Hand-over after the customer visit: window cleaning robot

The customer is a consumer brand that sells household appliances and has them made under contract. It wants a corded robot that holds itself to upright glass and wipes it, for people with large or high windows. Plan for 60,000 a year. The factory price should stay under 42 US dollars, without adapter and accessories.

What they need:
- At most 330 x 160 x 110 mm without the cord, and 1.2 kg, so that one hand can place it.
- Standing on clean dry glass, it grips with at least twice its weight.
- A square metre in 5 minutes.
- If the mains fails, it stays on the pane for at least 15 minutes.
- The remote works from either side of the window.
- Cloths are changed by hand, without tools.

What it must fit:
- The brand's adapter: 24 V, 3.75 A, with an angled 5.5 x 2.1 mm plug locked by an M8 x 0.75 collar. The rating label says 80 W.
- The brand's 4 mm safety rope, which must be able to leave at either end.

Abuse:
- People will pull it off with the suction running: 150 N on the handle must break nothing.
- A 50 N tug on the cord.
- A fall into the rope, 300 N.

It works indoors and on outside panes, 0 to 40 °C, with damp cloths and damp air around it. Water must not collect near the electronics.

The maker is a contract manufacturer of small appliances. It has press and machine shops, die casting, plastics and rubber moulding, painting, circuit-board assembly and final assembly lines. It buys motors, bearings, gears, springs, textiles, castings, batteries and packaging from the usual regional suppliers.

# The design

**Staying on the glass**

Everything starts with grip. I set the mass at 1,120 g, so the weight is 11 N. With dry microfibre on glass at a friction of about 0.45, twice the weight needs 49 N of suction. I want more, because the robot also has to move.

One way is a single vacuum chamber with two belts and a cloth frame round it. Inside 330 x 160 mm it could have some 140 x 300 mm of chamber, so force isn't its problem. But the cloth only drags, the belts must overcome that drag, and belts, pulleys, sliding seal and cloth frame are all separate pieces to pay for. The other way is two round pads that are sucked to the glass. One stands while the other turns and wipes, the body swings about the standing one, and then they swap. One part grips, seals and wipes. I take the two pads.

At the size limit the pads could be 160 mm across. Wiping torque grows with the cube of the radius, so that costs a third more torque than 145 mm. I choose 145 mm, 150 mm apart, which leaves 5 mm between them and makes the robot 295 x 145 mm.

At 2,800 Pa each pad feels the full vacuum inside its ring's 48 mm radius and about half of it under the ring out to 68.4 mm: 2,800 x (0.00724 + 0.00373) m² = 30.7 N. Two pads give 61 N, and a grip of 61 x 0.45 / 11, about 2.5 times the weight.

**One fan for both pads**

A fan for each pad would double the motor and driver. One fan in the middle, fed by a low channel from both discs, serves the price better. A 60 mm impeller at 26,000 rpm has a tip speed of 82 m/s. With a pressure coefficient of 0.39, 1.2 x 82² x 0.39 gives about 3,100 Pa, and I allow 300 Pa for the air's way. The motor is a bought 50 W brushless one with its own driver. At 15 mN m it delivers 41 W.

Air enters through the cloths, passes between the disc's spokes and through ports in the base, and runs along a channel 7 mm high under the inner frame to the impeller. It leaves past the fan motor, through a hood, and out of slots under the handle's cap. Foam gaskets and a rubber grommet keep this damp air out of the shell, where the boards are. The impeller and its shroud are glass-filled nylon, welded together, and balanced by dimples drilled in a thickened rim.

**Turning the pads**

Wiping takes 31 N x 0.45 x 0.06 m, or about 0.85 N m, plus about 0.09 for seal and bearings. Holding the body out level about one pad takes 11 N x 75 mm = 0.83 N m, and dragging the turning pad along takes some 0.2 more. That is over the 0.85 N m that the standing pad's friction can give. So the controller wipes up and down the pane with the body within 30 degrees of level, and always turns the wiping pad so that its reaction lifts the body.

For speed, a 60 degree swing lifts one pad by 150 mm, so a pass up or down a metre takes 12 swings. It leaves a gap between the pads, which a second pass 115 mm beside it wipes; the two make a band 380 mm wide. A square metre takes six passes. Moving 730 mm sideways takes the time of 37 more swings, since turning to level and back gains 150 x (1 - cos 30°) = 20 mm. That makes 6 x 12 + 37 = 109 swings, 2.75 s each. At 50 rpm the wiping pad turns more than twice in each swing, which seems enough rubbing.

A 10 W brushed motor gives 33 mN m at 2,750 rpm, so I need 55:1. A spur train would take about three stages. A single-start worm does it in one, lies flat and needs one gear case. With a 7.2 degree lead angle and greased friction of 0.08 it is 59% efficient: 0.033 x 55 x 0.59 = 1.07 N m, rated at 1.05. The bridges limit each motor to 0.6 A, or about 1.17 N m; at 0.77 A a disc would get 1.5 N m, but the robot would take 88 W against the label's 80 W. At that friction the worm doesn't lock itself, so the motor's bridge holds the standing disc, and someone twisting a pad with the drive off turns the motor rather than stripping teeth. Brushless drives with encoders would cost more. An inertial sensor on the main board gives the body's angle instead.

The motor has to lie beside the fan. Parallel to the body, its can would pass 14.5 mm from the fan's axis, right through the fan well. Turned by 17 degrees it passes at 36.5 mm, just over 1 mm clear of the well. The second drive is the same one turned half a turn about the fan, so each drive part needs one tool and runs at 120,000 a year.

The worm is turned brass on a hobbed acetal wheel. The wheel's hollow hub runs in two thin 12 x 21 x 5 mm ball bearings, one in the inner frame and one in the gear case, which is centred on a spigot round the lower bearing. The ball bearing in the motor's nose takes the worm's thrust, and a sintered bronze bush steadies the shaft's end. The case is glass-filled PBT for stiffness near a warm motor. The motor sits on a stamped steel plate, and a 3 mm bleed into the vacuum channel draws outside air past it.

**Pads that come off by hand**

The cloth has an elastic hem and is stretched over a polypropylene ring, whose spikes and rim teeth take it along. Six fingers snap the ring onto the drive disc. Six pointed keys find their way into 72 pointed splines, so it goes on at any angle. Polypropylene suits the flexing fingers; the disc is ABS.

**Housing, rope and cord**

Base, shell, inner frame and handle are moulded ABS with 2 mm walls and about a degree of draft. At this volume steel moulds pay, and I shape nearly everything for a plain open-and-shut mould. The gear case needs one slide, and the cloth ring a sleeve that draws first to free the fingers. Films and foams are die cut.

Four long screws join cap, handle body and deck. Ribs under the deck lead a pull into the walls, and six screws take it to the base. The rope passes a 5 mm hole at either end and runs out in a groove, 2.7 mm clear of the pad. The deck is 3 mm thick under the socket, and two flats keep the socket from turning with the collar.

**Power and wires**

Without mains the robot must still grip with twice its weight. With the discs stopped that takes 2,250 Pa, or 49 N, at 23,300 rpm and about 38 W. A 14.8 V, 750 mAh pack holds 11.1 Wh, so it lasts some 17 minutes. A 500 mAh pack would last less than 12, or 20 with the fan slowed to 19,000 rpm and a grip of only 1.3 times the weight. The fan motor's winding is chosen to reach 23,500 rpm at 12.5 V, which is what a nearly empty pack gives it; on the mains its driver holds the speed down.

Eight plugs join the main board to everything else. No wire crosses a turning joint or the vacuum space. One infrared receiver looks out of the deck and a second through the glass, between the pads.

**Putting it together**

Hub seals and lower receiver go on the base, then the inner frame, the two finished drives, the balanced fan unit and its hood, the main board and the battery. The shell is fitted out separately, held above its seat while its three leads are plugged in, and screwed on from below. Discs and pads follow, then badge, label and plug. For service, the pads and discs must come off first, because four of the six shell screws are behind them.

**Check against the brief**

- Size: met, 295 x 145 x 100 mm against at most 330 x 160 x 110 mm.
- Mass: not yet shown. My sum of the pieces comes to 1.12 kg, under 1.2 kg, but the boards in the model are bare. Their components, the seals and the larger battery pack that are still to come must fit into the last 80 g. The first robot is to be weighed, and the grip worked out again with its true mass.
- Standing grip: 2.5 times the weight by calculation. Friction to be tested.
- A square metre in 5 minutes: not shown. 109 swings leave 2.75 s for each, changing pads included; how fast it can swing without slipping has to be worked out and tested. This is the design's weakest point. In a step the gripping pad alone has 13.8 N of friction, only 1.25 times the weight, and must also hold the swing torque. The wiping pad runs at 0.31 m/s, 60 mm from its axis, and is moved along at 0.063 m/s, so it drags with 13.8 x 0.063 / (2 x 0.31) = 1.4 N, or 0.21 N m about the standing pad. Swinging up, that pad holds 11 + 1.4 = 12.4 N and 0.83 + 0.21 - 0.85 = 0.19 N m; swinging down, 11 - 1.4 = 9.6 N and at most 0.85 + 0.21 - 0.825 x cos 30° = 0.35 N m. Added as squares, these are 93% and 81% of what its friction can give. Below a friction of about 0.42 it will slip, so the controller has to steer against creep, and the cloths must not be wet. Damp ones may already be too slippery: their friction is to be measured, and if it is lower, the robot needs more suction or less weight.
- 15 minutes without mains: about 17 by calculation with a new, warm pack, gripping with twice the weight if friction reaches 0.45. The 15 minutes take 9.5 of the pack's 11.1 Wh, so one that has lost 15% to cold or age falls short. Pack and pocket must grow, by the cells' data, and then be tested at 0 °C and with an aged pack too.
- Remote from both sides: provided for, range to be tested.
- Cloth change: no tools needed. Pulling a ring off takes an estimated 70 N, which is a firm pull; to be tested with users.
- Adapter and 80 W: wiping takes 2.9 A, or 70 W. With both drives at their limit of 0.6 A it is 2.1 + 1.2 + 0.03 = 3.33 A, or 80 W. That leaves nothing to spare for tolerances in fan and bridges, so the peak is to be measured, and the drives' limit lowered if it is over. The 5 A inlet fuse, when warm, carries about 5 x 0.75 x 0.9 = 3.4 A for good. Each disc has about 1.5 x 0.6 / 0.77 = 1.17 N m, against the 0.94 that wiping takes.
- 150 N on the handle: 37.5 N for each cap screw and 25 N on average for each shell screw, more for the two beside the handle; to be tested. The suction should let go at about 61 N. If it didn't, the rings would unsnap at an estimated 70 N each.
- 50 N on the cord and 300 N on the rope: to be tested. The rope's half on the shell bears on 4 x 1.6 mm of ABS, 23 MPa.
- Plug, collar and rope: met, with a 5.5 x 2.1 mm socket threaded M8 x 0.75 and, for the 4 mm rope, a 5 mm hole at each end.
- Damp, and 0 to 40 °C: to be tested. The exhaust is sealed off from the boards, but the drive motors' cooling air enters the shell from outside, through grilles in the base, and the button, window, lenses and socket have no seals. Water that gets in could collect along the lower long wall, near the receiver board or the battery. Seals for these openings and drains in both long walls aren't in the model yet and must be added.
- Price: not costed, and the 750 mAh pack adds to it, a larger one still more. Parts and assembly must be priced against the 42 US dollars before release. The single fan, the one-stage worm with brushed motors, the identical drives and the lack of encoders serve it.

design.py (build123d, millimetres) builds the pieces and their assembly, and ends with product, the parts list, where each made piece names the folder of its shop programs. Its other words: bodies: what moves as one, the first standing still; joins: how the copies of a body hold; joints: a tree, each at 0 in the pose drawn; stops: copies that meet at the end of a range; couples: gears, screws, belts and cables; cables: drawn only; order: each copy with the way it comes from, and how far; show: about six seconds of the product at work; carries: the load of its use; yearly: how many are made in a year; spec: the ratings, loads, sizes and flows of such a product; drives: what moves each axis; tools: tool points with their payload. Part 1 of 3:

FILE: design.py
"""It stands on its pads; disc A is at the indicator end (-x), disc B at the cord end."""
import functools
import math

from build123d import *


# ---------------------------------------------------------------- sizes
WALL, RIB, DRAFT, RIB_DRAFT, LEAD_IN = 2, 1.4, 1, 0.6, 0.4
DISC_X = 75  # fan axis to each disc axis
PAD_R, PAD_H, CLOTH, HEM_R = 72.5, 11.5, 2.5, 58
STRETCH, ELASTIC_D = 1.2, 2  # the cloth is cut so much smaller than its ring's teeth and is drawn unstretched

# Thread-forming screws: diameter, pilot hole, clearance hole, boss
SCREW, PILOT, CLEAR, BOSS = 2.9, 2.3, 3.2, 6
SMALL_SCREW, SMALL_PILOT, SMALL_CLEAR, SMALL_BOSS, SMALL_DEPTH = 2.2, 1.7, 2.4, 4.8, 5.6
HUB_SCREW, HUB_PILOT, HUB_CLEAR = 3.5, 2.8, 3.8

# Shell. A row is: height, radius about the disc axes, and how far the inside lies in and down for each mm of wall.
SEAM_Z, BEVEL_Z, LEDGE_Z, CROWN_Z, ARCH_R, DECK_EDGE = 26.5, 35, 59.5, 75.3, 820, 3
SIDE_ROWS = [(SEAM_Z, 69, 1.05, 0), (BEVEL_Z, 68.3, 0.95, 0.35), (39.5, 65.6, 0.9, 0.45), (LEDGE_Z, 57.6, 0.7, 1)]
DECK_ROWS = [(LEDGE_Z, 57.1, 0.7, 1), (60.5, 55.3, 0.7, 0.75), (62.5, 53.9, 0.95, 0.4), (66, 52.9, 1, 0.2), (71, 52, 1, 0.15), (77, 51.2, 1, 0)]
DECK_WAISTS = [0.2, 0.8, 1.5, 2.1, 2.7, 3.3]
NOTCH_X, NOTCH_W, NOTCH_Z, NOTCH_EDGE, ROPE_HOLE = 134.5, 10.5, BEVEL_Z, 0.7, 5
WINDOW_X, WINDOW_L, WINDOW_W = -71.5, 42.6, 22.6
LENS_X, LENS_PITCH, LENS_D, LENS_FOOT, LENS_SEAT_Z = -89.6, 12, 4.6, 6.6, 67.2
LABEL_X, LABEL_L, LABEL_W, LABEL_CORNER, FILM = 60, 49, 17, 0.8, 0.2
BUTTON_X, BEZEL_D, BUTTON_D, BUTTON_TOP = 84.7, 16.4, 11.6, 73
BUTTON_FLANGE, BUTTON_FOOT_Z, BUTTON_STOP_Z, STROKE = 13.4, 66.6, 68.1, 0.3
BUTTON_LIFT = 0.3  # free lift under the bezel, so that the switch is never held down
SOCKET_X, SOCKET_THREAD, COLLAR_D, COLLAR_H = 109, 8, 11.8, 5.6
SOCKET_FLATS, SOCKET_PAD_D, SOCKET_PAD_T = 7, 22, 3  # the deck is thicker where the cord pulls
SOCKET_NUT_D, SOCKET_NUT_H = 10, 1.6  # under the plug's collar
COMBS_X, COMB_Y, COMB_Z, COMB_SLOT, PRONG = (-22.5, 22.5, 58), 42, 63, 1.3, 1  # they pinch the shell's leads under the deck
PLUG_D, PLUG_AXIS, PLUG_L, CORD_D = 10.4, 14.2, 26, 3.3
FIT = 0.2  # play on the diameter where a moulding sits in another

# Knob
KNOB_SEAT_Z, KNOB_R, KNOB_BODY_TOP = 74.3, 34, 86
CAP_Z, CAP_R, CAP_BEVEL_Z, CAP_TOP_R, CAP_EDGE_Z, TOP_Z, BADGE_D = 82.5, 38.2, 93.5, 35.2, 97.8, 100, 50
CAP_ROUND = 1.4  # blend of the cap's lower edge
KNOB_SCREW_R, KNOB_SCREWS, THROAT_R, VENTS, VENT_W, VENT_Z = 29.5, 4, 23, 20, 5, 80.5
DECK_RIB_ANGLES, DECK_RIB_Z = (55, 68, 81, 99, 112, 125), 70

# Base
BASE_Z, BASE_R = 17, 68.5
FLOOR_Z = BASE_Z + WALL
LIP_R, LIP_H, TRAY_R = 67.1, 1.8, 65.8
TOWERS = [(x, y) for x in (-119, 119) for y in (-22.5, 22.5)] + [(0, -53), (0, 53)]
TOWER_D, TOWER_BORE, TOWER_Z, GUARD_Z = 10.4, 7, 46, 57
ROPE_WAY_W, ROPE_WAY_DEPTH, ROPE_BEND = 4.8, 1.2, 2.3  # leads the rope from its hole to the rim, clear of the pad
PORT_RADII, PORT_ANGLES, PORT_SPAN = (15, 28.5), (222, 290, 358), 56  # air ports round each hub
SEAL_RADII, SEAL_T, SEAL_SQUEEZE, SLIP_T = (31, 37), 3, 0.9, 0.5
SEAL_Z = BASE_Z - SEAL_T + SEAL_SQUEEZE - SLIP_T
COOL_X, COOL_SLOT, COOL_PITCH, COOL_SLOTS = -53, (14, 2), 6, 6  # grille under each drive motor
SOUND_AT, SOUND_SLOT, SOUND_PITCH = (-35, 51), (10, 2), 3.6  # grille under the buzzer

# Disc drive, in its own frame: the disc axis is z, the worm lies along x on the +y side, the motor toward -x
DRIVE_ANGLE = 17
MODULE, TEETH, PRESSURE_ANGLE, BACKLASH, FACE = 0.9, 55, 20, 0.15, 8  # the backlash outlasts 0.15 on the centre distance
WORM_PITCH_D, WORM_L, WORM_CHAMFER, WORM_MOUTH = 8 * MODULE, 16, 0.5, 0.3
LEAD_ANGLE = math.degrees(math.asin(MODULE / WORM_PITCH_D))
LEAD = math.pi * MODULE / math.cos(math.radians(LEAD_ANGLE))
WHEEL_R = TEETH * LEAD / (2 * math.pi)
WORM_D, WORM_ROOT_D = WORM_PITCH_D + 2 * MODULE, WORM_PITCH_D - 2.5 * MODULE
WORM_Y, WORM_Z = WHEEL_R + WORM_PITCH_D / 2, 35
MOTOR_X, MOTOR_D, MOTOR_L, MOTOR_PILOT, MOTOR_NOSE, MOTOR_HOLES, MOTOR_TAG = -27, 28, 47, 10, 5, 16, 9  # 395-size can motor
CAN_T, MAGNET_T, AIR_GAP, STACK_L, STACK_Z = 1.2, 1.4, 0.35, 18, -21.5  # its four-pole ring magnet and its armature
MAGNET_R = MOTOR_D / 2 - CAN_T - MAGNET_T
MOTOR_BOSS, SHAFT_TAIL = 3, 0.5  # each motor's shaft stands out of its rear boss, so that an anvil backs it while worm or impeller is pressed on
SHAFT_D, KNURL = 3, 0.04
PLATE_T, PLATE_R, PLATE_BORE, PLATE_HOLE = 1.5, 11.5, 10.1, 2.7
PLATE_SCREW_R, PLATE_SCREW_ANGLE, PLATE_EAR = 17.5, 40, 7.4  # the driver passes the can; the inner screw lies above the gear case's roof
BUSH_X, BUSH_D, BUSH_L = 11.5, 6, 5
BUSH_PLAY, BUSH_RIBS, BUSH_RIB_W, BUSH_GRIP = 0.2, 6, 0.3, 0.08  # play and grip on the diameter: the bush sits on crush ribs
SHAFT_END = BUSH_X + BUSH_L
CASE_R, CASE_ROOF, TUNNEL_Y = 27, 40.5, WORM_Y + 5.5  # inside of the gear case
FLANGE_X, FLANGE_T, LUG_L, HEAD_ROOM = MOTOR_X + PLATE_T, 4.2, 10.5, (5.8, 2.5)
SPIGOT_H, SPIGOT_T, SPIGOT_GRIP = 1.8, 1.4, 0.08  # centres the gear case on the lower bearing without play
FOOT_SPOTS, FOOT_H = [(33.7, 202), (41.3, 330), (41, 90)], 4  # radius and angle
BEARING_BORE, BEARING_D, BEARING_W, UPPER_BEARING_Z = 12, 21, 5, 39  # 6801, sealed
SEAT_PLAY, SEAT_RIBS, SEAT_GRIP, JOURNAL_GRIP = 0.3, 8, 0.1, 0.1  # on the diameter: the outer rings sit lightly on crush ribs
SHOULDER_D, RELIEF_D, HEX, HUB_CORE = 14.4, 19, 10, 8
HEX_TAPER = 1.9  # the disc's socket closes on the end of the hexagon, so that reversing doesn't rock it under its screw

# Drive disc and cloth ring
DISC_R, DISC_TOP, DISC_RIB_Z, SPOKES, HUB_FLOOR_Z = 52, 13, 6, 12, 9.5
RING_R, RING_BORE_R, RING_PLAY, COLLAR_TOP, RING_RIBS = PAD_R - CLOTH + FIT, 48, 0.3, 15.8, 18
RIM_TEETH, SPIKE_RADII, SPIKES, SPIKE_D, SPIKE_H = 54, (54, 60, 66), 36, 1.6, 0.7  # they bite into the cloth and drive it
SPLINES, SPLINE_R, SPLINE_W, SPLINE_L, SPLINE_POINT, KEYS = 72, 50.6, 2.1, 6.1, 30, 6  # splines and keys are pointed, so that the ring goes on at any angle
FINGER_W, FINGER_SLOT, BARB = 13, 1.6, 0.6  # a finger between each two keys: about 40 N to press the ring on, 70 N to pull it off over the barbs' ramps
RING_SEAT_Z = CLOTH + WALL

# Vacuum channel and inner frame
CHANNEL_R, CHANNEL_TOP, BAY_X, BAY_Y = 34.5, 24.6, FLANGE_X + 2.5, TUNNEL_Y + 0.5  # the bay lies under the worm
FOAM, SQUEEZED, GASKET_W = 2, 1.4, 3.2
LID_Z = CHANNEL_TOP + SQUEEZED
LID_TOP = LID_Z + WALL
NECK_D, EAR_D = BEARING_D + 2 * WALL, 8
EAR_SPOTS = [(116, 9, 180), (0, -42.5, 90)]  # x, y and the way to the frame's edge; the same again half a turn on
BLEED_AT, BLEED_D = (-35, 8.5), 3  # in the drive's frame: it draws 0.3 litres of fresh air a second through the grille and past the motor
SENSOR_AT, SENSOR_WELL = (-107.5, -14), 7

# Fan
WELL_R, WELL_Z, CARRIER_Z, EYE_R, EYE_GAP = 33, 42.4, 58, 11, 0.7
FAN_SCREW_R, FAN_SCREW_ANGLES = 40, (31, 135)  # the same again half a turn on
IMPELLER_R, SHROUD_Z, BACK_Z, SHEET, BLADES, BLADE_T, BLADE_SWEEP, GROOVE = 30, 45.4, 53, 1.5, 9, 1.3, 60, 0.4
BALANCE_RIM_W, BALANCE_RIM_H, BALANCE_D, BALANCE_DEPTH, BALANCE_ANGLES = 4, 1.2, 2.4, 1.6, (168, 180, 192)  # the dimples differ from rotor to rotor
FAN_MOTOR_D, FAN_MOTOR_L, FAN_PILOT, FAN_HOLES, FAN_SHAFT, FAN_FLAT, FAN_HUB_Z = 36, 26, 12, 19, 4, 1.5, 46
FAN_COLLAR, FAN_THREAD, FAN_THREAD_L, NUT_AF, NUT_H = 7, 3, 5.5, 5.5, 4  # M3 nylon-insert nut
FAN_BOSS = 2
OUTLET_RADII, OUTLETS, OUTLET_SPAN, TAB_W = (21.5, 30.5), 8, 35, 4
CARRIER_TOP = CARRIER_Z + WALL
HOOD_TOP, THROAT_FOAM = 69.3, 4
FAN_LEAD_Z, FAN_LEAD_W, FAN_LEAD_TOP, FAN_WIRE, GROMMET_SQUEEZE = 64.2, 15, 66.2, 1.2, 0.3
GROMMET_X = 2.6 - WELL_R  # its flat back

# Battery
BATTERY_AT, BATTERY_L, BATTERY_W, BATTERY_H, POCKET_TOP = (47, -48.3), 76, 16.5, 30, 33
BATTERY_Z, SWELL = FLOOR_Z + SQUEEZED, 0.7  # room on each side for the pack to swell
BATTERY_PAD = (60, 14.5, 1)  # length, width, corner

# Boards
BOARD_T = 1.6
MAIN_Z, MAIN_CORNER = 48, 2
MAIN_OUTLINE = [(-114, -26), (-98, -44), (-71, -44), (-71, -15), (-40, -15), (-40, 44), (-98, 44), (-114, 26)]
MAIN_HOLES, MAIN_REST = [(-91, 37), (-97, -35.5), (-45, 28), (-43.5, -11.2)], (-107, 10)
LAMP_AT, LAMP_SIZE, LAMP_TOP, LAMP_HOLES = (-74.5, 0), (41, 60), 64, [(0, -26), (0, 26)]
KEY_AT, KEY_SIZE, KEY_TOP, KEY_HOLES = (BUTTON_X, 0), (28, 35), 62, [(0, -13.5), (0, 13.5)]
EYE_AT, EYE_SIZE, EYE_Z, EYE_HOLES = (-24.5, 51), (35, 27), 25, [(0, -10), (0, 10)]
EYE_LENS_AT, EYE_LENS_D = (-16, 51), 10
LAMP_PADS, KEY_PADS, EYE_PADS = (18, 0), (-11.5, 0), (1.5, 0)  # middle of each row of wire holes
SWITCH_W, SWITCH_H, PLUNGER_D, PLUNGER_TOP = 6, 3.5, 3.5, 4.3
WIRE_PITCH, WIRE_HOLE, PIN_HOLES = 2, 0.8, {"XH": 1, "PH": 0.75}
# JST series: pitch, length over the pins, width, height, height with plug, offset of the pin row
JST = {"XH": (2.5, 4.9, 5.8, 7, 9.8, 0.5), "PH": (2, 3.9, 4.5, 6, 8, 0.5)}
# Headers on the main board: series, pins, middle of the pin row, turn
HEADERS = {
    "supply": ("XH", 4, (-50, 40), 0),
    "motor B": ("XH", 2, (-62, 40), 0),
    "button": ("PH", 2, (-71, 40), 0),
    "receiver": ("PH", 4, (-81, 40), 0),
    "fan": ("XH", 5, (-44.5, 0), 90),
    "motor A": ("XH", 2, (-76.5, -39.5), 0),
    "battery": ("XH", 3, (-88, -39.5), 0),
    "lamps": ("PH", 6, (-110, 0), 90),
}

# ---------------------------------------------------------------- places
SIDES = [Rot(0, 0, 180), Rot(0, 0, 0)]
DRIVES = [side * Pos(DISC_X, 0) * Rot(0, 0, -DRIVE_ANGLE) for side in SIDES]
ALONG_WORM = Location(Plane((0, WORM_Y, WORM_Z), x_dir=(0, -1, 0), z_dir=(1, 0, 0)))
EARS = [side * Pos(x, y) * Rot(0, 0, way) for side in SIDES for x, y, way in EAR_SPOTS]
CASE_FEET = [Rot(0, 0, angle) * Pos(r, 0) * Rot(0, 0, 180) for r, angle in FOOT_SPOTS]
FEET = [drive * foot for drive in DRIVES for foot in CASE_FEET]
PLATE_SCREWS = [Rot(0, 0, -PLATE_SCREW_ANGLE) * side * Pos(PLATE_SCREW_R, 0) for side in SIDES]
FAN_EARS = [side * Rot(0, 0, angle) * Pos(FAN_SCREW_R, 0) for side in SIDES[::-1] for angle in FAN_SCREW_ANGLES]
GROMMET = Location(Plane((GROMMET_X, 0, CARRIER_TOP), x_dir=(0, -1, 0), z_dir=(-1, 0, 0)))
KNOB_POSTS = [Rot(0, 0, 360 * (k + 0.5) / KNOB_SCREWS) * Pos(KNOB_SCREW_R, 0) for k in range(KNOB_SCREWS)]
LENSES = [(LENS_X, k * LENS_PITCH) for k in (-1, 0, 1)]
BALANCE_SPOTS = [(Rot(0, 0, angle) * Pos(IMPELLER_R - BALANCE_RIM_W / 2, 0, BACK_Z + SHEET + BALANCE_RIM_H)).position for angle in BALANCE_ANGLES]
FLIP = Rot(0, 180, 0)


def deck_z(x):
    return CROWN_Z - ARCH_R + math.sqrt(ARCH_R**2 - x**2)


def on_deck(x):
    """The place on the deck's centre line at x, with z square to the deck."""
    return Pos(x, 0, deck_z(x)) * Rot(0, math.degrees(math.asin(x / ARCH_R)), 0)


def spot(place, *point):
    return (place * Pos(*point)).position


def polar(r, angle):
    return r * math.cos(math.radians(angle)), r * math.sin(math.radians(angle))


def shifted(at, points):
    return [(at[0] + x, at[1] + y) for x, y in points]


def lean(height, angle=DRAFT):
    return abs(height) * math.tan(math.radians(angle))


# ---------------------------------------------------------------- sketches and features that several pieces share
def section(*points, rounds=()):
    """A half section in (r, z) to revolve about z. rounds: (index of a corner, radius)."""
    with BuildSketch(Plane.XZ) as sketch:
        with BuildLine():
            Polyline(*points, close=True)
        make_face()
        for k, radius in rounds:
            fillet(sketch.vertices().sort_by_distance((*points[k], 0))[0], radius)
    return sketch.sketch


def drafted(sketch, z0, z1, angle=DRAFT):
    """The sketch extruded from z0 to z1, narrowing on the way; a negative angle widens it."""
    up = math.copysign(1, z1 - z0)
    with BuildPart() as part:
        extrude(sketch.moved(Pos(0, 0, z0)), abs(z1 - z0), dir=(0, 0, up))
        draft([f for f in part.faces() if abs(f.normal_at().Z) < 0.01], Plane((0, 0, z0), z_dir=(0, 0, up)), angle)
    return part.part


def post(d, z0, z1, angle=RIB_DRAFT):
    """A round post or core pin, d across at z0, narrowing toward z1; a negative angle widens it."""
    with BuildPart() as part:
        revolve(section((0, z0), (d / 2, z0), (d / 2 - lean(z1 - z0, angle), z1), (0, z1)), Axis.Z)
    return part.part


def bore(d, z0, z1, mouth=LEAD_IN):
    """A straight hole that is entered at z0, through a lead-in chamfer."""
    step = math.copysign(mouth, z1 - z0)
    with BuildPart() as part:
        revolve(section((0, z0), (d / 2 + mouth, z0), (d / 2, z0 + step), (d / 2, z1), (0, z1)), Axis.Z)
    return part.part


def pilot(d, z0, z1):
    """A cored hole for a thread-forming screw, entered at z0."""
    step, taper = math.copysign(0.3, z1 - z0), lean(z1 - z0, RIB_DRAFT) / 2
    with BuildPart() as part:
        revolve(section((0, z0), (d / 2 + taper + 0.3, z0), (d / 2 + taper, z0 + step), (d / 2 - taper, z1), (0, z1)), Axis.Z)
    return part.part


def rib(x0, x1, y0, y1, z0, z1, angle=RIB_DRAFT):
    """A rib or block of that plan at z0, narrowing toward z1."""
    with BuildSketch() as plan:
        with Locations(((x0 + x1) / 2, (y0 + y1) / 2)):
            Rectangle(abs(x1 - x0), abs(y1 - y0))
    return drafted(plan.sketch, z0, z1, angle)


def oval(between, r, turn=0):
    with BuildSketch() as plan:
        SlotCenterToCenter(between, 2 * r, rotation=turn)
    return plan.sketch


def rounded(corners):
    """An outline through corners (x, y, radius)."""
    with BuildSketch() as plan:
        Polygon(*[(x, y) for x, y, r in corners], align=None)
        for x, y, r in corners:
            fillet(plan.vertices().sort_by_distance((x, y, 0))[0], r)
    return plan.sketch


def flatted(d, across):
    with BuildSketch() as plan:
        Circle(d / 2)
        Rectangle(2 * d, across, mode=Mode.INTERSECT)
    return plan.sketch


def sector(radii, span):
    """An air port between two radii, centred on +x."""
    with BuildSketch() as plan:
        with BuildLine():
            inner, outer = (CenterArc((0, 0), r, -span / 2, span) for r in radii)
            Line(inner @ 0, outer @ 0)
            Line(inner @ 1, outer @ 1)
        make_face()
        fillet(plan.vertices(), 1.5)
    return plan.sketch


def washer(inner_r, outer_r, thickness):
    with BuildPart() as part:
        with BuildSketch():
            Circle(outer_r)
            Circle(inner_r, mode=Mode.SUBTRACT)
        extrude(amount=thickness)
    return part.part


def ear():
    """A screw ear that reaches toward +x."""
    with BuildSketch() as plan:
        Circle(EAR_D / 2)
        Rectangle(EAR_D - 1, EAR_D, align=(Align.MIN, Align.CENTER))
    return plan.sketch


def lug(y, z, d, root_z, x0, x1):
    """A boss along x, d across, that grows out of the level root_z."""
    far = z + math.copysign(d / 2, z - root_z)
    root, tip = d / 2 + lean(z - root_z), d / 2 - lean(d / 2)
    with BuildPart() as boss:
        with BuildSketch(Plane.YZ.offset(x0 - 1)) as outline:
            with BuildLine():
                Polyline((y - root, root_z), (y + root, root_z), (y + tip, far), (y - tip, far), close=True)
            make_face()
            fillet(outline.vertices().sort_by_distance((y, far, 0))[:2], tip - 0.2)
        extrude(amount=x1 - x0 + 2)
        add(rib(x0, x1, y - d, y + d, root_z, 2 * z - root_z + far - z, DRAFT), mode=Mode.INTERSECT)
    return boss.part


def spline(r0, r1, z0, z1):
    """A tooth on +x between two radii, rooted at z0 and pointed at z1."""
    half = SPLINE_W / 2
    shoulder = z1 - math.copysign(half / math.tan(math.radians(SPLINE_POINT)), z1 - z0)
    waist = half - lean(shoulder - z0, RIB_DRAFT)
    with BuildPart() as tooth:
        with BuildSketch(Plane.YZ.offset(r0)):
            with BuildLine():
                Polyline((-half, z0), (half, z0), (waist, shoulder), (0, z1), (-waist, shoulder), close=True)
            make_face()
        extrude(amount=r1 - r0)
        add(rib(r0, r1, -SPLINE_W, SPLINE_W, z0, z1 + math.copysign(1, z1 - z0)), mode=Mode.INTERSECT)
    return tooth.part


def bearing_seat(z0, z1):
    """The room for a bearing that is entered at z0, with its crush ribs and their lead-in."""
    with BuildPart() as seat:
        with BuildSketch(Plane.XY.offset(min(z0, z1))):
            Circle((BEARING_D + SEAT_PLAY) / 2)
            with PolarLocations((BEARING_D - SEAT_GRIP) / 2 + 1, SEAT_RIBS):
                Circle(1, mode=Mode.SUBTRACT)
        extrude(amount=abs(z1 - z0))
        add(post(BEARING_D + 1, z0, z0 + math.copysign(1.2, z1 - z0), 30))
    return seat.part


@functools.cache
def under_deck(depth):
    """All that lies at least so deep under the arched deck."""
    reach = 2 * DISC_X
    with BuildPart() as part:
        with BuildSketch(Plane.XZ):
            with BuildLine():
                arch = ThreePointArc(*[(x, deck_z(x) - depth) for x in (-reach, 0, reach)])
                Polyline(arch @ 1, (reach, 0), (-reach, 0), arch @ 0)
            make_face()
        extrude(amount=PAD_R + 5, both=True)
    return part.part


def waisted(z, r, waist):
    """A level through the deck: two round ends, and hollow sides that run into them."""
    hollow = (DISC_X**2 + (r - waist) ** 2 - r**2) / (2 * waist)
    share = r / (r + hollow)
    x, y = DISC_X * (1 - share), (r - waist + hollow) * share
    with BuildSketch(Plane.XY.offset(z)) as plan:
        with BuildLine():
            for s in (1, -1):
                ThreePointArc((s * x, -s * y), (s * (DISC_X + r), 0), (s * x, s * y))
                ThreePointArc((s * x, s * y), (0, s * (r - waist)), (-s * x, s * y))
        make_face()
    return plan.sketch


@functools.cache
def skin(depth):
    """The shell as one solid, so deep under its outer face: skirt, bevel, slope, ledge and deck."""
    with BuildPart() as deck:
        loft([waisted(z - depth * down, r - depth * inward, waist) for (z, r, inward, down), waist in zip(DECK_ROWS, DECK_WAISTS)])
        add(under_deck(depth), mode=Mode.INTERSECT)
        fillet(deck.faces().filter_by(GeomType.CYLINDER)[0].edges(), max(DECK_EDGE - depth, 1))
    with BuildPart() as part:
        loft([oval(2 * DISC_X, r - depth * inward).moved(Pos(0, 0, z - depth * down)) for z, r, inward, down in SIDE_ROWS], ruled=True)
        add(deck.part)
    return part.part


def notch(grown):
    """The rope notch at the +x end, grown by so much."""
    return drafted(oval(20, NOTCH_W / 2 + grown).moved(Pos(NOTCH_X + 10, 0)), NOTCH_Z - grown, CROWN_Z, -DRAFT)


def channel_corners(grown):
    """Corners (x, y, radius) of the vacuum channel, grown from the middle of its wall. It is waisted where the drive motors lie."""
    slope, half_w, end = math.tan(math.radians(DRIVE_ANGLE)), CHANNEL_R + grown, DISC_X + CHANNEL_R + grown
    waist_y = CHANNEL_R - DISC_X * math.sin(math.radians(DRIVE_ANGLE))
    outer, inner = (spot(DRIVES[1], BAY_X - grown, y + grown) for y in (BAY_Y, waist_y))
    half = [(end, -half_w, half_w), (end, outer.Y - (end - outer.X) * slope, 8 + grown), (outer.X, outer.Y, 2.5 + grown), (inner.X, inner.Y, 2.5 - grown), (inner.X - (half_w - inner.Y) / slope, half_w, 20 + grown)]
    return half + [(-x, -y, r) for x, y, r in half]


@functools.cache
def channel(grown):
    return rounded(channel_corners(grown))


def fan_lead_way(grown=0):
    """The notch in the exhaust hood for the fan's grommet."""
    return rib(-WELL_R - 5, -WELL_R + 2, -FAN_LEAD_W / 2 - grown, FAN_LEAD_W / 2 + grown, CARRIER_TOP, FAN_LEAD_TOP + grown, 3)


def rope_way():
    """The groove under the +x end of the base; the rope bends into it over a round."""
    bend_x, roof = NOTCH_X + ROPE_HOLE / 2, BASE_Z + ROPE_WAY_DEPTH
    with BuildPart() as way:
        with BuildSketch(Plane.XZ):
            with BuildLine():
                bend = RadiusArc((bend_x, roof + ROPE_BEND), (bend_x + ROPE_BEND, roof), -ROPE_BEND)
                Polyline(bend @ 1, (DISC_X + PAD_R, roof), (DISC_X + PAD_R, BASE_Z), (NOTCH_X, BASE_Z), (NOTCH_X, roof + ROPE_BEND), bend @ 0)
            make_face()
        extrude(amount=ROPE_WAY_W, both=True)
        add(rib(NOTCH_X - 1, DISC_X + PAD_R + 1, -ROPE_WAY_W / 2, ROPE_WAY_W / 2, BASE_Z, SEAM_Z, 3), mode=Mode.INTERSECT)
    return way.part


# ---------------------------------------------------------------- housing
def make_top_shell():
    with BuildPart() as inside:  # all that hangs inside
        with Locations(*SIDES):
            add(notch(WALL))
        with Locations(*TOWERS):
            add(post(BOSS, TOWER_Z, CROWN_Z, -RIB_DRAFT))
        for side in SIDES:
            with Locations(side * Pos(0, TOWERS[-1][1])):
                add(rib(-RIB / 2.5, RIB / 2.5, 2, 10, TOWER_Z + 3, CROWN_Z, -RIB_DRAFT))
        with Locations(*shifted(LAMP_AT, LAMP_HOLES)):
            add(post(SMALL_BOSS, LAMP_TOP, CROWN_Z, -RIB_DRAFT))
        with Locations(*shifted(KEY_AT, KEY_HOLES)):
            add(post(SMALL_BOSS, KEY_TOP, CROWN_Z, -RIB_DRAFT))
        with Locations(*LENSES):
            add(post(LENS_FOOT + 0.6, LENS_SEAT_Z, CROWN_Z, -DRAFT))
        add(post(2 * (KNOB_R + WALL), KNOB_SEAT_Z - WALL, CROWN_Z, -DRAFT))
        with Locations(*[side * Rot(0, 0, angle) for side in SIDES for angle in DECK_RIB_ANGLES]):  # ribs that lead a pull on the knob into the walls
            add(rib(KNOB_R - 0.5, BASE_R, -0.5, 0.5, DECK_RIB_Z, CROWN_Z, -RIB_DRAFT))
        with Locations(on_deck(SOCKET_X)):
            add(post(SOCKET_PAD_D, -0.75 * WALL, -SOCKET_PAD_T, 30))
        with Locations(*shifted(BATTERY_AT, [(k * BATTERY_L / 10, 0) for k in (-3, -1, 1, 3)])):  # ribs that hold the battery down
            add(rib(-0.5, 0.5, -16, 4, BATTERY_Z + BATTERY_H + SQUEEZED, CROWN_Z, -RIB_DRAFT))
        with Locations(*[(x, COMB_Y + k * (COMB_SLOT + PRONG)) for x in COMBS_X for k in (-1, 0, 1)]):
            add(rib(-2.5, 2.5, -PRONG / 2, PRONG / 2, COMB_Z, CROWN_Z, -RIB_DRAFT))
        add(skin(WALL / 2), mode=Mode.INTERSECT)
    with BuildPart() as shell:
        add(skin(0))
        add(skin(WALL), mode=Mode.SUBTRACT)
        add(inside.part)
        add(drafted(oval(2 * DISC_X, LIP_R + FIT), SEAM_Z, SEAM_Z + LIP_H + FIT), mode=Mode.SUBTRACT)  # rebate for the base's lip
        with Locations(*SIDES):
            add(notch(0), mode=Mode.SUBTRACT)
        fillet([edge for edge in shell.edges(Select.NEW) if edge.center().Z > NOTCH_Z + 0.1], NOTCH_EDGE)
        with Locations((-NOTCH_X, 0), (NOTCH_X, 0)):
            add(bore(ROPE_HOLE, NOTCH_Z, SEAM_Z), mode=Mode.SUBTRACT)
        # Knob seat, exhaust throat and screw holes
        add(post(2 * KNOB_R + 3 * FIT, KNOB_SEAT_Z, TOP_Z, -DRAFT), mode=Mode.SUBTRACT)
        with BuildSketch(Plane.XY.offset(LEDGE_Z)):
            Circle(THROAT_R)
            with Locations(*KNOB_POSTS):
                Circle(CLEAR / 2)
            # Openings for window, lenses, bezel and socket
            with Locations((WINDOW_X, 0)):
                SlotOverall(WINDOW_L + FIT, WINDOW_W + FIT, rotation=90)
            with Locations(*LENSES):
                Circle((LENS_D + FIT) / 2)
            with Locations((BUTTON_X, 0)):
                Circle((BEZEL_D + FIT) / 2)
            with Locations((spot(on_deck(SOCKET_X), 0, 0, -SOCKET_PAD_T / 2).X, 0)):
                add(flatted(SOCKET_THREAD + 3 * FIT, SOCKET_FLATS + FIT))
        extrude(amount=TOP_Z - LEDGE_Z, mode=Mode.SUBTRACT)
        # Pilot holes
        for x, y in TOWERS:
            with Locations((x, y)):
                add(pilot(PILOT, TOWER_Z, LEDGE_Z + (4 if x else -1)), mode=Mode.SUBTRACT)
        with Locations(*shifted(LAMP_AT, LAMP_HOLES)):
            add(pilot(SMALL_PILOT, LAMP_TOP, LAMP_TOP + SMALL_DEPTH), mode=Mode.SUBTRACT)
        with Locations(*shifted(KEY_AT, KEY_HOLES)):
            add(pilot(SMALL_PILOT, KEY_TOP, deck_z(BUTTON_X) - WALL), mode=Mode.SUBTRACT)
    return shell.part


def make_base():
    with BuildPart() as base:
        add(drafted(oval(2 * DISC_X, BASE_R), SEAM_Z, BASE_Z, 2))
        fillet(base.faces().sort_by(Axis.Z)[0].edges(), 0.6)
        add(drafted(oval(2 * DISC_X, LIP_R), SEAM_Z, SEAM_Z + LIP_H, 3))
        add(drafted(oval(2 * DISC_X, TRAY_R), FLOOR_Z, SEAM_Z + LIP_H, -DRAFT), mode=Mode.SUBTRACT)
        fillet(base.faces().filter_by(Plane.XY).sort_by(Axis.Z)[1].edges(), 0.8)
        # Wall of the vacuum channel, grooves for the hub seals, and the openings in the floor
        add(drafted(channel(WALL / 2), FLOOR_Z, CHANNEL_TOP, RIB_DRAFT) - drafted(channel(-WALL / 2), FLOOR_Z, CHANNEL_TOP, -RIB_DRAFT))
        with Locations(*DRIVES):
            for r in (SEAL_RADII[0] - FIT - 1.2, SEAL_RADII[1] + FIT):
                add(Solid.revolve(section((r, BASE_Z), (r + 1.2, BASE_Z), (r + 1.1, BASE_Z - 1), (r + 0.1, BASE_Z - 1)).face(), 360, Axis.Z))
            add(bore(NECK_D + 2 * FIT, FLOOR_Z, BASE_Z), mode=Mode.SUBTRACT)
        with BuildSketch(Plane.XY.offset(BASE_Z)):
            with Locations(*[drive * Rot(0, 0, angle) for drive in DRIVES for angle in PORT_ANGLES]):
                add(sector(PORT_RADII, PORT_SPAN))
            with Locations(*[drive * Pos(COOL_X, WORM_Y) for drive in DRIVES]):
                with GridLocations(COOL_PITCH, 0, COOL_SLOTS, 1):
                    SlotOverall(*COOL_SLOT, rotation=90)
            with Locations(SOUND_AT):
                with GridLocations(0, SOUND_PITCH, 1, 3):
                    SlotOverall(*SOUND_SLOT)
            with Locations(EYE_LENS_AT):
                Circle((EYE_LENS_D + FIT) / 2)
        extrude(amount=WALL, mode=Mode.SUBTRACT)
        # Towers for the shell's screws, bosses for frame and receiver, tubes for the rope
        with Locations(*TOWERS):
            add(post(TOWER_D, FLOOR_Z, TOWER_Z + 1))
            add(post(TOWER_BORE, BASE_Z, TOWER_Z - WALL), mode=Mode.SUBTRACT)
            add(bore(BOSS + 3 * FIT, TOWER_Z + 1, TOWER_Z), mode=Mode.SUBTRACT)
            add(bore(CLEAR, TOWER_Z - WALL, TOWER_Z, 0.3), mode=Mode.SUBTRACT)
        with Locations(*[side * Pos(*TOWERS[-1]) for side in SIDES]):  # guards that keep passing leads out of the middle towers
            add((post(TOWER_D, FLOOR_Z, GUARD_Z) - post(BOSS + 1.4, TOWER_Z, GUARD_Z, -RIB_DRAFT)) & rib(-TOWER_D, TOWER_D, -TOWER_D, -1, TOWER_Z + 1, GUARD_Z))
        with Locations(*EARS, *FEET):
            add(post(BOSS + 0.3, FLOOR_Z, LID_Z))
            add(pilot(PILOT, LID_Z, FLOOR_Z - 0.6), mode=Mode.SUBTRACT)
        with Locations(*shifted(EYE_AT, EYE_HOLES)):
            add(post(SMALL_BOSS, FLOOR_Z, EYE_Z))
            add(pilot(SMALL_PILOT, EYE_Z, FLOOR_Z), mode=Mode.SUBTRACT)
        with Locations(*[side * Pos(NOTCH_X, 0) for side in SIDES]):
            add(post(ROPE_HOLE + 2 * WALL, FLOOR_Z, NOTCH_Z - WALL - FIT))
            add(rib(0, DISC_X + TRAY_R + 0.5 - NOTCH_X, -ROPE_WAY_W / 2 - 1.7, ROPE_WAY_W / 2 + 1.7, FLOOR_Z - 0.5, FLOOR_Z + 2.6))
            add(post(ROPE_HOLE + 0.4, BASE_Z, NOTCH_Z), mode=Mode.SUBTRACT)
        with Locations(*SIDES):
            add(rope_way(), mode=Mode.SUBTRACT)
        with Locations(BATTERY_AT):  # battery pocket
            x, y = BATTERY_L / 2 + SWELL, BATTERY_W / 2 + SWELL
            add(rib(-x - 1.6, x + 1.6, -y - 1.6, y + 1.6, FLOOR_Z, POCKET_TOP))
            add(rib(-x, x, -y, y, FLOOR_Z, POCKET_TOP, -RIB_DRAFT), mode=Mode.SUBTRACT)
        with Locations(*[side * Pos(DISC_X, 0) * Rot(0, 0, angle) for side in SIDES for angle in (-75, -50, -12, 12, 50, 75)]):  # gussets of the rim
            add(rib(TRAY_R - 8, TRAY_R + 1, -RIB / 2, RIB / 2, FLOOR_Z - 0.5, SEAM_Z - 1))
    return base.part


def make_inner_frame():
    """Lid of the vacuum channel, floor of both gear cases and well of the fan"""
    well_floor, well_top, seat_top = WELL_Z + WALL, CARRIER_Z - SQUEEZED, FLOOR_Z + BEARING_W
    neck_r, spigot_r, spigot_top = NECK_D / 2, CASE_R + SPIGOT_GRIP / 2, LID_TOP + SPIGOT_H
    with BuildPart() as hub:  # neck for the lower bearing, which also centres the frame in the base, and spigot for the gear case
        revolve(section((0, BASE_Z + FIT), (neck_r - 0.6, BASE_Z + FIT), (neck_r, BASE_Z + FIT + 0.6), (neck_r + 0.15, FLOOR_Z + WALL), (neck_r + 0.9, LID_Z), (0, LID_Z)), Axis.Z)
        revolve(section((spigot_r - SPIGOT_T, LID_TOP), (spigot_r, LID_TOP), (spigot_r - 0.02, spigot_top - 0.5), (spigot_r - 0.4, spigot_top), (spigot_r - SPIGOT_T + 0.1, spigot_top)), Axis.Z)
    with BuildPart() as frame:
        add(drafted(channel(WALL), LID_Z, LID_TOP))
        with Locations(*EARS, *FEET, *[Pos(x, y) * Rot(0, 0, math.degrees(math.atan2(-y, -DISC_X - x))) for x, y in MAIN_HOLES[:2]]):
            add(drafted(ear(), LID_Z, LID_TOP))
        with Locations(SENSOR_AT):
            add(post(SENSOR_WELL + 2 * WALL, LID_Z, LID_TOP, DRAFT))
        with Locations(*SIDES):  # ribs along the longest free edges
            add(rib(11, DISC_X + 8, -CHANNEL_R + 0.3, -CHANNEL_R + 0.3 + RIB, LID_TOP, LID_TOP + 5))
        with Locations(*DRIVES):
            add(hub.part)
            add(post(BEARING_D + 1.6, LID_TOP, seat_top, 3), mode=Mode.SUBTRACT)
            add(bearing_seat(seat_top, FLOOR_Z), mode=Mode.SUBTRACT)
            add(post(RELIEF_D, FLOOR_Z, BASE_Z, DRAFT), mode=Mode.SUBTRACT)
        with Locations(*[drive * Pos(*BLEED_AT) for drive in DRIVES]):
            add(post(BLEED_D, LID_TOP, LID_Z), mode=Mode.SUBTRACT)
        with Locations(*EARS):
            add(post(BOSS + 0.4, LID_TOP, LID_TOP + FOOT_H, DRAFT))
            add(post(CLEAR, LID_Z, LID_TOP + FOOT_H, -DRAFT), mode=Mode.SUBTRACT)
        with Locations(*FEET):
            add(bore(CLEAR, LID_TOP, LID_Z, 0.3), mode=Mode.SUBTRACT)
        # Fan well on its hollow drum, with the inlet eye and the bosses
        revolve(section((0, LID_TOP), (WELL_R + WALL + 0.2, LID_TOP), (WELL_R + WALL - 0.2, well_top), (WELL_R + 0.1, well_top), (WELL_R - 0.1, well_floor), (0, well_floor)), Axis.Z)
        add(post(2 * WELL_R - 0.4, LID_Z, WELL_Z), mode=Mode.SUBTRACT)
        add(bore(2 * (EYE_R + SHEET + EYE_GAP), well_floor, WELL_Z), mode=Mode.SUBTRACT)
        with Locations(*FAN_EARS):
            add(post(BOSS + 0.5, LID_TOP, CARRIER_Z))
            add(rib(WELL_R + 1 - FAN_SCREW_R, -2, -RIB / 2 - 0.1, RIB / 2 + 0.1, LID_TOP, well_top - 2))
            add(pilot(PILOT, CARRIER_Z, well_floor + 1), mode=Mode.SUBTRACT)
            add(post(CLEAR, LID_Z, well_floor - 1), mode=Mode.SUBTRACT)
        # Posts of the main board, and the well in which its pressure sensor feels the vacuum
        with Locations(*MAIN_HOLES):
            add(post(SMALL_BOSS + 0.4, LID_TOP, MAIN_Z))
            add(pilot(SMALL_PILOT, MAIN_Z, MAIN_Z - SMALL_DEPTH - 0.1), mode=Mode.SUBTRACT)
            add(post(SMALL_CLEAR, LID_Z, MAIN_Z - SMALL_DEPTH - WALL), mode=Mode.SUBTRACT)
        with Locations(MAIN_REST):  # bears the push on the lamps' plug
            add(post(3, LID_TOP, MAIN_Z))
        with Locations(SENSOR_AT):
            add(post(SENSOR_WELL + 3.4, LID_TOP, MAIN_Z - SQUEEZED))
            add(post(SENSOR_WELL - 0.2, LID_TOP, MAIN_Z, -RIB_DRAFT), mode=Mode.SUBTRACT)
        with Locations((SENSOR_AT[0] + 1.5, SENSOR_AT[1])):
            add(post(2, LID_TOP, LID_Z), mode=Mode.SUBTRACT)
    return frame.part


def make_knob_body():
    floor = KNOB_SEAT_Z + WALL
    with BuildPart() as body:
        revolve(section((THROAT_R, KNOB_SEAT_Z), (KNOB_R, KNOB_SEAT_Z), (KNOB_R - 0.25, KNOB_BODY_TOP), (KNOB_R - WALL + 0.1, KNOB_BODY_TOP), (KNOB_R - WALL - 0.1, floor), (THROAT_R + 0.1, floor), rounds=[(4, 0.6)]), Axis.Z)
        with PolarLocations(0, VENTS):  # exhaust slots under the cap
            add(rib(KNOB_R - 3, KNOB_R + 1, -VENT_W / 2, VENT_W / 2, VENT_Z, KNOB_BODY_TOP, -DRAFT), mode=Mode.SUBTRACT)
        with Locations(*KNOB_POSTS):
            add(post(BOSS + 0.6, floor, KNOB_BODY_TOP))
            add(post(CLEAR + 0.3, KNOB_SEAT_Z, KNOB_BODY_TOP), mode=Mode.SUBTRACT)
    return body.part


def make_knob_cap():
    ceiling, flat_r, side_r = TOP_Z - FILM - WALL, BADGE_D / 2 + 0.6, CAP_R - 0.3
    with BuildPart() as inner:  # bosses, and ribs that centre the cap on the body
        with Locations(*KNOB_POSTS):
            add(post(BOSS, KNOB_BODY_TOP, TOP_Z, -RIB_DRAFT))
            add(rib(2, CAP_R - KNOB_SCREW_R, -0.5, 0.5, KNOB_BODY_TOP, TOP_Z, -RIB_DRAFT))
            add(rib(KNOB_R - KNOB_SCREW_R, CAP_R - KNOB_SCREW_R, -0.5, 0.5, KNOB_BODY_TOP, CAP_Z + 1, DRAFT))
        revolve(section((0, CAP_Z), (CAP_R - 1, CAP_Z), (side_r - 1, CAP_BEVEL_Z - 0.3), (CAP_TOP_R - 0.6, CAP_EDGE_Z - 1), (flat_r, TOP_Z - 1.2), (0, TOP_Z - 1.2)), Axis.Z, mode=Mode.INTERSECT)
    with BuildPart() as cap:
        outside = [(CAP_R, CAP_Z), (side_r, CAP_BEVEL_Z), (CAP_TOP_R, CAP_EDGE_Z), (flat_r, TOP_Z), (BADGE_D / 2 + FIT, TOP_Z), (BADGE_D / 2 + FIT / 2, TOP_Z - FILM), (0, TOP_Z - FILM)]
        inside = [(0, ceiling), (flat_r - 1, ceiling), (CAP_TOP_R - 1.2, CAP_EDGE_Z - 1.8), (side_r - WALL, CAP_BEVEL_Z - 0.6), (CAP_R - WALL, CAP_Z)]
        revolve(section(*outside, *inside, rounds=[(0, CAP_ROUND), (1, 2), (2, 2), (9, 1.5), (10, 1.5)]), Axis.Z)
        add(inner.part)
        with Locations(*KNOB_POSTS):
            add(pilot(PILOT, KNOB_BODY_TOP, ceiling - 1), mode=Mode.SUBTRACT)
    return cap.part


def make_badge():
    with BuildPart() as badge:
        with BuildSketch():
            Circle(BADGE_D / 2)
        extrude(amount=FILM)
    return badge.part


def make_label():
    with BuildPart() as label:
        with BuildSketch():
            RectangleRounded(LABEL_W, LABEL_L, LABEL_CORNER)
        extrude(amount=FILM)
    return label.part


# ---------------------------------------------------------------- fittings of the deck; each has a foot that its board traps under the deck
def make_window():
    def column(grown):
        return drafted(oval(WINDOW_L - WINDOW_W, WINDOW_W / 2 + grown, 90), LAMP_TOP, CROWN_Z, RIB_DRAFT)

    def below(solid, depth):
        return solid & under_deck(depth).moved(Pos(-WINDOW_X, 0))

    with BuildPart() as window:
        add(below(column(0.05), -0.2))
        add(below(column(1.1), WALL))
        add(below(column(-SHEET), SHEET), mode=Mode.SUBTRACT)
    return window.part


def make_lens():
    top = deck_z(LENS_X) + 0.4
    with BuildPart() as lens:
        outside = [(LENS_FOOT / 2, LAMP_TOP), (LENS_FOOT / 2 - 0.1, LENS_SEAT_Z), (LENS_D / 2, LENS_SEAT_Z), (LENS_D / 2 - 0.05, top), (0, top)]
        inside = [(0, top - SHEET), (1, top - SHEET), (1.1, LAMP_TOP + 1.8), (1.8, LAMP_TOP + 1.5), (1.9, LAMP_TOP)]  # room for the lamp
        revolve(section(*outside, *inside, rounds=[(3, 0.5)]), Axis.Z)
    return lens.part


def make_bezel():
    def below(solid, depth):
        return solid & under_deck(depth).moved(Pos(-BUTTON_X, 0))

    with BuildPart() as bezel:
        add(below(post(BEZEL_D + 0.1, KEY_TOP, CROWN_Z), -0.5))
        add(below(post(BEZEL_D + 2.2, KEY_TOP, CROWN_Z), WALL))
        add(post(BUTTON_FLANGE + 0.6, KEY_TOP, BUTTON_STOP_Z), mode=Mode.SUBTRACT)
        add(post(BUTTON_D + 0.45, BUTTON_STOP_Z, CROWN_Z), mode=Mode.SUBTRACT)
    return bezel.part


def make_button():
    r, foot, ceiling = BUTTON_D / 2, BUTTON_FOOT_Z, BUTTON_TOP - SHEET
    with BuildPart() as button:
        outside = [(BUTTON_FLANGE / 2, foot), (BUTTON_FLANGE / 2, BUTTON_STOP_Z - BUTTON_LIFT), (r, BUTTON_STOP_Z - BUTTON_LIFT), (r - 0.06, BUTTON_TOP), (0, BUTTON_TOP)]
        stem = [(0, KEY_TOP + PLUNGER_TOP), (1.3, KEY_TOP + PLUNGER_TOP), (1.4, ceiling), (r - SHEET, ceiling), (r - SHEET + 0.1, foot)]
        revolve(section(*outside, *stem, rounds=[(3, 0.8)]), Axis.Z)
    return button.part


def make_receiver_lens():
    """Lets the lower receiver see through the glass"""
    r = EYE_LENS_D / 2
    with BuildPart() as lens:
        outside = [(0, BASE_Z), (r - LEAD_IN, BASE_Z), (r - 0.05, BASE_Z + LEAD_IN), (r, FLOOR_Z), (r + 0.9, FLOOR_Z), (r + 1, EYE_Z)]
        revolve(section(*outside, (r - 0.4, EYE_Z), (r - 0.5, FLOOR_Z + 1.4), (r - 1.4, FLOOR_Z + 1), (r - 1.5, BASE_Z + SHEET), (0, BASE_Z + SHEET)), Axis.Z)
    return lens.part


# ---------------------------------------------------------------- pads
def make_cloth():
    """Microfibre bonnet, stretched over its ring. It is a cut round whose hem the elastic gathers; the gathers aren't drawn"""
    with BuildPart() as cloth:
        outside = [(0, 0), (PAD_R, 0), (PAD_R, PAD_H), (HEM_R + 2 * CLOTH, PAD_H), (HEM_R, PAD_H - 0.4)]
        inside = [(HEM_R, PAD_H - CLOTH), (PAD_R - CLOTH, PAD_H - CLOTH), (PAD_R - CLOTH, CLOTH), (0, CLOTH)]
        revolve(section(*outside, *inside, rounds=[(1, CLOTH + 1), (2, CLOTH + 1), (6, 1), (7, 1)]), Axis.Z)
    return cloth.part


def make_hem_elastic():
    """Sewn into the cloth's hem, and stretched by half when it lies on the ring"""
    with BuildPart() as elastic:
        Torus(HEM_R - ELASTIC_D / 2 + FIT, ELASTIC_D / 2)
    return elastic.part


def make_cloth_ring():
    """Six fingers snap over the drive disc, which turns it by six pointed keys; spikes and rim teeth take the cloth along"""
    rim_top, seat_r, tip_r = PAD_H - CLOTH, DISC_R + RING_PLAY, DISC_R - BARB
    finger_angle = math.degrees(FINGER_W / DISC_R)
    with BuildPart() as barb:  # 30 degrees on, 45 degrees off
        revolve(section((seat_r + 0.3, DISC_TOP - RING_PLAY - 0.3), (seat_r + 0.3, COLLAR_TOP), (seat_r + 0.15, COLLAR_TOP), (tip_r, DISC_TOP + BARB + 0.3), (tip_r, DISC_TOP + BARB)), Axis.Z, finger_angle + 0.5)
    with BuildPart() as tooth:
        for z in (RING_SEAT_Z - 1, rim_top - 1.2):
            add(rib(RING_R - 1.2, PAD_R - CLOTH + STRETCH, -RIB / 2, RIB / 2, RING_SEAT_Z, z, 3))
    with BuildPart() as ring:
        rim = [(RING_BORE_R, CLOTH), (RING_R, CLOTH), (RING_R, RING_SEAT_Z), (RING_R - 0.06, rim_top), (RING_R - WALL + 0.1, rim_top), (RING_R - WALL, RING_SEAT_Z)]
        collar = [(seat_r + 1.35, RING_SEAT_Z), (seat_r + 1.2, COLLAR_TOP), (seat_r + 0.05, COLLAR_TOP), (seat_r - 0.15, RING_SEAT_Z), (RING_BORE_R, RING_SEAT_Z)]
        revolve(section(*rim, *collar, rounds=[(1, 1.8), (3, 1.5)]), Axis.Z)
        with PolarLocations(0, KEYS, 180 / KEYS - (finger_angle + 0.5) / 2):
            add(barb.part)
        with PolarLocations(0, KEYS, 180 / KEYS):
            for s in (-1, 1):
                add(rib(tip_r - 2, seat_r + 2, s * FINGER_W / 2 - s * 0.1, s * (FINGER_W / 2 + FINGER_SLOT), RING_SEAT_Z, COLLAR_TOP, -RIB_DRAFT), mode=Mode.SUBTRACT)
        with PolarLocations(0, RING_RIBS):
            add(rib(seat_r + 0.6, RING_R - 1.4, -RIB / 2, RIB / 2, RING_SEAT_Z, rim_top - 0.3))
        with PolarLocations(0, KEYS):
            add(spline(SPLINE_R + RING_PLAY, seat_r + 0.6, RING_SEAT_Z, RING_SEAT_Z + SPLINE_L))
        with PolarLocations(0, RIM_TEETH):
            add(tooth.part)
        for r in SPIKE_RADII:
            with PolarLocations(r, SPIKES):
                add(post(SPIKE_D, CLOTH, CLOTH - SPIKE_H, 38))
    return ring.part


def make_drive_disc():
    """Spoked, so that the air passes round its hub; its inner rim runs on the slip ring, and its splined skirt seals on the cloth ring"""
    seal_r, plate = sum(SEAL_RADII) / 2, DISC_TOP - WALL
    hub_r, hub_top = SHOULDER_D / 2, FLOOR_Z - RING_PLAY
    with BuildPart() as disc:
        inner_rim = [(seal_r + 0.9, plate), (seal_r + 0.8, DISC_RIB_Z + 2), (seal_r - 0.9, DISC_RIB_Z + 2), (seal_r - 1, DISC_TOP), (seal_r - 0.9, SEAL_Z), (seal_r + 0.9, SEAL_Z), (seal_r + 1, DISC_TOP)]
        skirt = [(DISC_R, DISC_TOP), (DISC_R - 0.03, plate), (SPLINE_R, plate), (SPLINE_R - 0.1, RING_SEAT_Z + 0.6), (SPLINE_R - LEAD_IN, RING_SEAT_Z), (SPLINE_R - WALL + 0.1, RING_SEAT_Z), (SPLINE_R - WALL, plate)]
        revolve(section(*inner_rim, *skirt, rounds=[(4, 0.5), (5, 0.5)]), Axis.Z)
        revolve(section((0, HUB_FLOOR_Z), (hub_r + 0.4, HUB_FLOOR_Z), (hub_r + 0.5, DISC_TOP), (hub_r + 0.4, hub_top), (0, hub_top)), Axis.Z)
        with PolarLocations(0, SPOKES):
            add(rib(hub_r - 0.5, SPLINE_R - 1, -0.8, 0.8, DISC_TOP, DISC_RIB_Z))
        with PolarLocations(0, SPLINES, 180 / SPLINES):
            add(spline(SPLINE_R - 0.6, DISC_R - 0.06, plate, plate - SPLINE_L))
        with BuildSketch(mode=Mode.PRIVATE) as socket:
            RegularPolygon((HEX + FIT) / 2, 6, major_radius=False)
        add(drafted(socket.sketch, hub_top, HUB_FLOOR_Z + WALL, HEX_TAPER), mode=Mode.SUBTRACT)
        add(post(HEX + 1.4, hub_top, hub_top - 0.8, 45), mode=Mode.SUBTRACT)
        add(bore(HUB_CLEAR, HUB_FLOOR_Z, hub_top, 0.3), mode=Mode.SUBTRACT)
    return disc.part


def make_hub_seal():
    """Soft sealing foam, 5 kPa at 30 per cent, drawn unsqueezed. It presses the slip ring on the disc with 6 N and takes up wear: 0.07 N m of drag"""
    return washer(*SEAL_RADII, SEAL_T)


def make_slip_ring():
    return washer(*SEAL_RADII, SLIP_T)

# ---------------------------------------------------------------- worm drive
def wheel_outline(turn):
    """Involute teeth in the transverse plane, the first one on +x before the turn."""
    pressure = math.atan(math.tan(math.radians(PRESSURE_ANGLE)) / math.cos(math.radians(LEAD_ANGLE)))
    base_r, tip_r, root_r = WHEEL_R * math.cos(pressure), WHEEL_R + MODULE, WHEEL_R - 1.25 * MODULE

    def half_tooth(r):
        angle = math.acos(base_r / r)
        return math.degrees((LEAD / 2 - BACKLASH) / (2 * WHEEL_R) + math.tan(pressure) - pressure - math.tan(angle) + angle)

    flank = [(r, half_tooth(r)) for r in (root_r, WHEEL_R, tip_r)]
    edges = []
    for k in range(TEETH):
        at, after = (turn + 360 * n / TEETH for n in (k, k + 1))
        rising, falling = [polar(r, at - a) for r, a in flank], [polar(r, at + a) for r, a in flank[::-1]]
        edges += [Edge.make_three_point_arc(*rising), Edge.make_line(rising[-1], falling[0]), Edge.make_three_point_arc(*falling), Edge.make_line(falling[-1], polar(root_r, after - flank[0][1]))]
    return Face(Wire(edges))


def make_worm_wheel(teeth=True):
    """Helical wheel on a hollow hub with two journals and a hexagon; without teeth, the moulded blank."""
    low, high, rim_r, core_z = WORM_Z - FACE / 2, WORM_Z + FACE / 2, WHEEL_R - 4 * MODULE, FLOOR_Z + 1
    journal, shoulder, top = (BEARING_BORE + JOURNAL_GRIP) / 2, SHOULDER_D / 2, UPPER_BEARING_Z + BEARING_W
    twist = math.degrees(lean(FACE / 2, LEAD_ANGLE) / WHEEL_R)
    with BuildPart() as wheel:
        if teeth:
            loft([wheel_outline(-twist).moved(Pos(0, 0, low)), wheel_outline(twist).moved(Pos(0, 0, high))], ruled=True)
        else:
            with Locations((0, 0, WORM_Z)):
                Cylinder(WHEEL_R + MODULE, FACE)
        for face_z, web_z in ((low, WORM_Z - 1.2), (high, WORM_Z + 1.2)):
            add(post(2 * rim_r, face_z, web_z, 3), mode=Mode.SUBTRACT)
        lower = [(0, FLOOR_Z), (journal - LEAD_IN, FLOOR_Z), (journal, FLOOR_Z + LEAD_IN), (journal, FLOOR_Z + BEARING_W), (shoulder - 0.15, FLOOR_Z + BEARING_W), (shoulder, WORM_Z)]
        upper = [(shoulder - 0.1, UPPER_BEARING_Z), (journal, UPPER_BEARING_Z), (journal, top - LEAD_IN), (journal - LEAD_IN, top), (0, top)]
        revolve(section(*lower, *upper), Axis.Z)
        with BuildSketch(mode=Mode.PRIVATE) as hexagon:
            RegularPolygon(HEX / 2, 6, major_radius=False)
        add(drafted(hexagon.sketch, FLOOR_Z + LEAD_IN, HUB_FLOOR_Z + WALL, RIB_DRAFT))
        chamfer(wheel.faces().sort_by(Axis.Z)[0].edges(), LEAD_IN)
        add(post(HUB_CORE + 0.4, top, core_z), mode=Mode.SUBTRACT)
        add(pilot(HUB_PILOT, HUB_FLOOR_Z + WALL, core_z), mode=Mode.SUBTRACT)
    return wheel.part


def worm_gap(r):
    """Width of the worm's groove along its axis at radius r."""
    return LEAD / 2 + 2 * (r - WORM_PITCH_D / 2) * math.tan(math.radians(PRESSURE_ANGLE))


def make_worm():
    """Single start, right-handed; a groove is centred on +x at z = 0, and the shaft enters at +z."""
    half, tip, root = WORM_L / 2, WORM_D / 2, WORM_ROOT_D / 2
    with BuildPart() as turn:
        with BuildLine() as path:
            Helix(LEAD, LEAD, root)
        sweep(section((root, -worm_gap(root) / 2), (tip + 0.2, -worm_gap(tip + 0.2) / 2), (tip + 0.2, worm_gap(tip + 0.2) / 2), (root, worm_gap(root) / 2)), path.line, is_frenet=True)
    with BuildPart() as worm:
        revolve(section((0, -half), (tip - WORM_CHAMFER, -half), (tip, WORM_CHAMFER - half), (tip, half - WORM_CHAMFER), (tip - WORM_CHAMFER, half), (0, half)).moved(Rot(0, 0, 90)), Axis.Z)
        turns = math.ceil(half / LEAD + 0.5)
        for k in range(-turns, turns):
            add(turn.part.moved(Pos(0, 0, k * LEAD)), mode=Mode.SUBTRACT, clean=False)
        add(bore(SHAFT_D, half, -half, WORM_MOUTH), mode=Mode.SUBTRACT, clean=False)
    return worm.part


def make_worm_bush():
    """Oil-filled sleeve for the shaft's tip. It takes no thrust, so the shaft's length is free."""
    r, bore_r = BUSH_D / 2, SHAFT_D / 2
    with BuildPart() as bush:
        revolve(section((bore_r + 0.3, 0), (r, 0), (r, BUSH_L), (bore_r, BUSH_L), (bore_r, 0.3)), Axis.Z)
    return bush.part


def plate_corners():
    """Corners (x, y, radius) of a lozenge round the motor's face and the plate's two screws."""
    slant = math.asin((PLATE_R - PLATE_EAR / 2) / PLATE_SCREW_R)
    point, flank = (PLATE_R / math.sin(slant), PLATE_EAR / 2), (PLATE_R / math.cos(slant), PLATE_R)
    return [(*polar(reach, 90 * k - PLATE_SCREW_ANGLE), r) for k, (reach, r) in enumerate((point, flank, point, flank))]


def make_motor_plate():
    """The motor is screwed to it, and it to the gear case."""
    with BuildPart() as plate:
        with BuildSketch():
            add(rounded(plate_corners()))
            Circle(PLATE_BORE / 2, mode=Mode.SUBTRACT)
            with GridLocations(MOTOR_HOLES, 0, 2, 1):
                Circle(PLATE_HOLE / 2, mode=Mode.SUBTRACT)
            with Locations(*PLATE_SCREWS):
                Circle(CLEAR / 2, mode=Mode.SUBTRACT)
        extrude(amount=PLATE_T)
    return plate.part


def bush_seat():
    """The room for the worm's bush, with its crush ribs and their lead-in."""
    with BuildPart() as seat:
        with BuildSketch(Plane.XY.offset(BUSH_X)):
            Circle((BUSH_D + BUSH_PLAY) / 2)
            with PolarLocations(BUSH_D / 2, BUSH_RIBS):
                Rectangle(1, BUSH_RIB_W, mode=Mode.SUBTRACT)
            Circle((BUSH_D - BUSH_GRIP) / 2)
        extrude(amount=BUSH_L)
        add(post(BUSH_D + 0.5, BUSH_X, BUSH_X + 0.6, 30))
    return seat.part
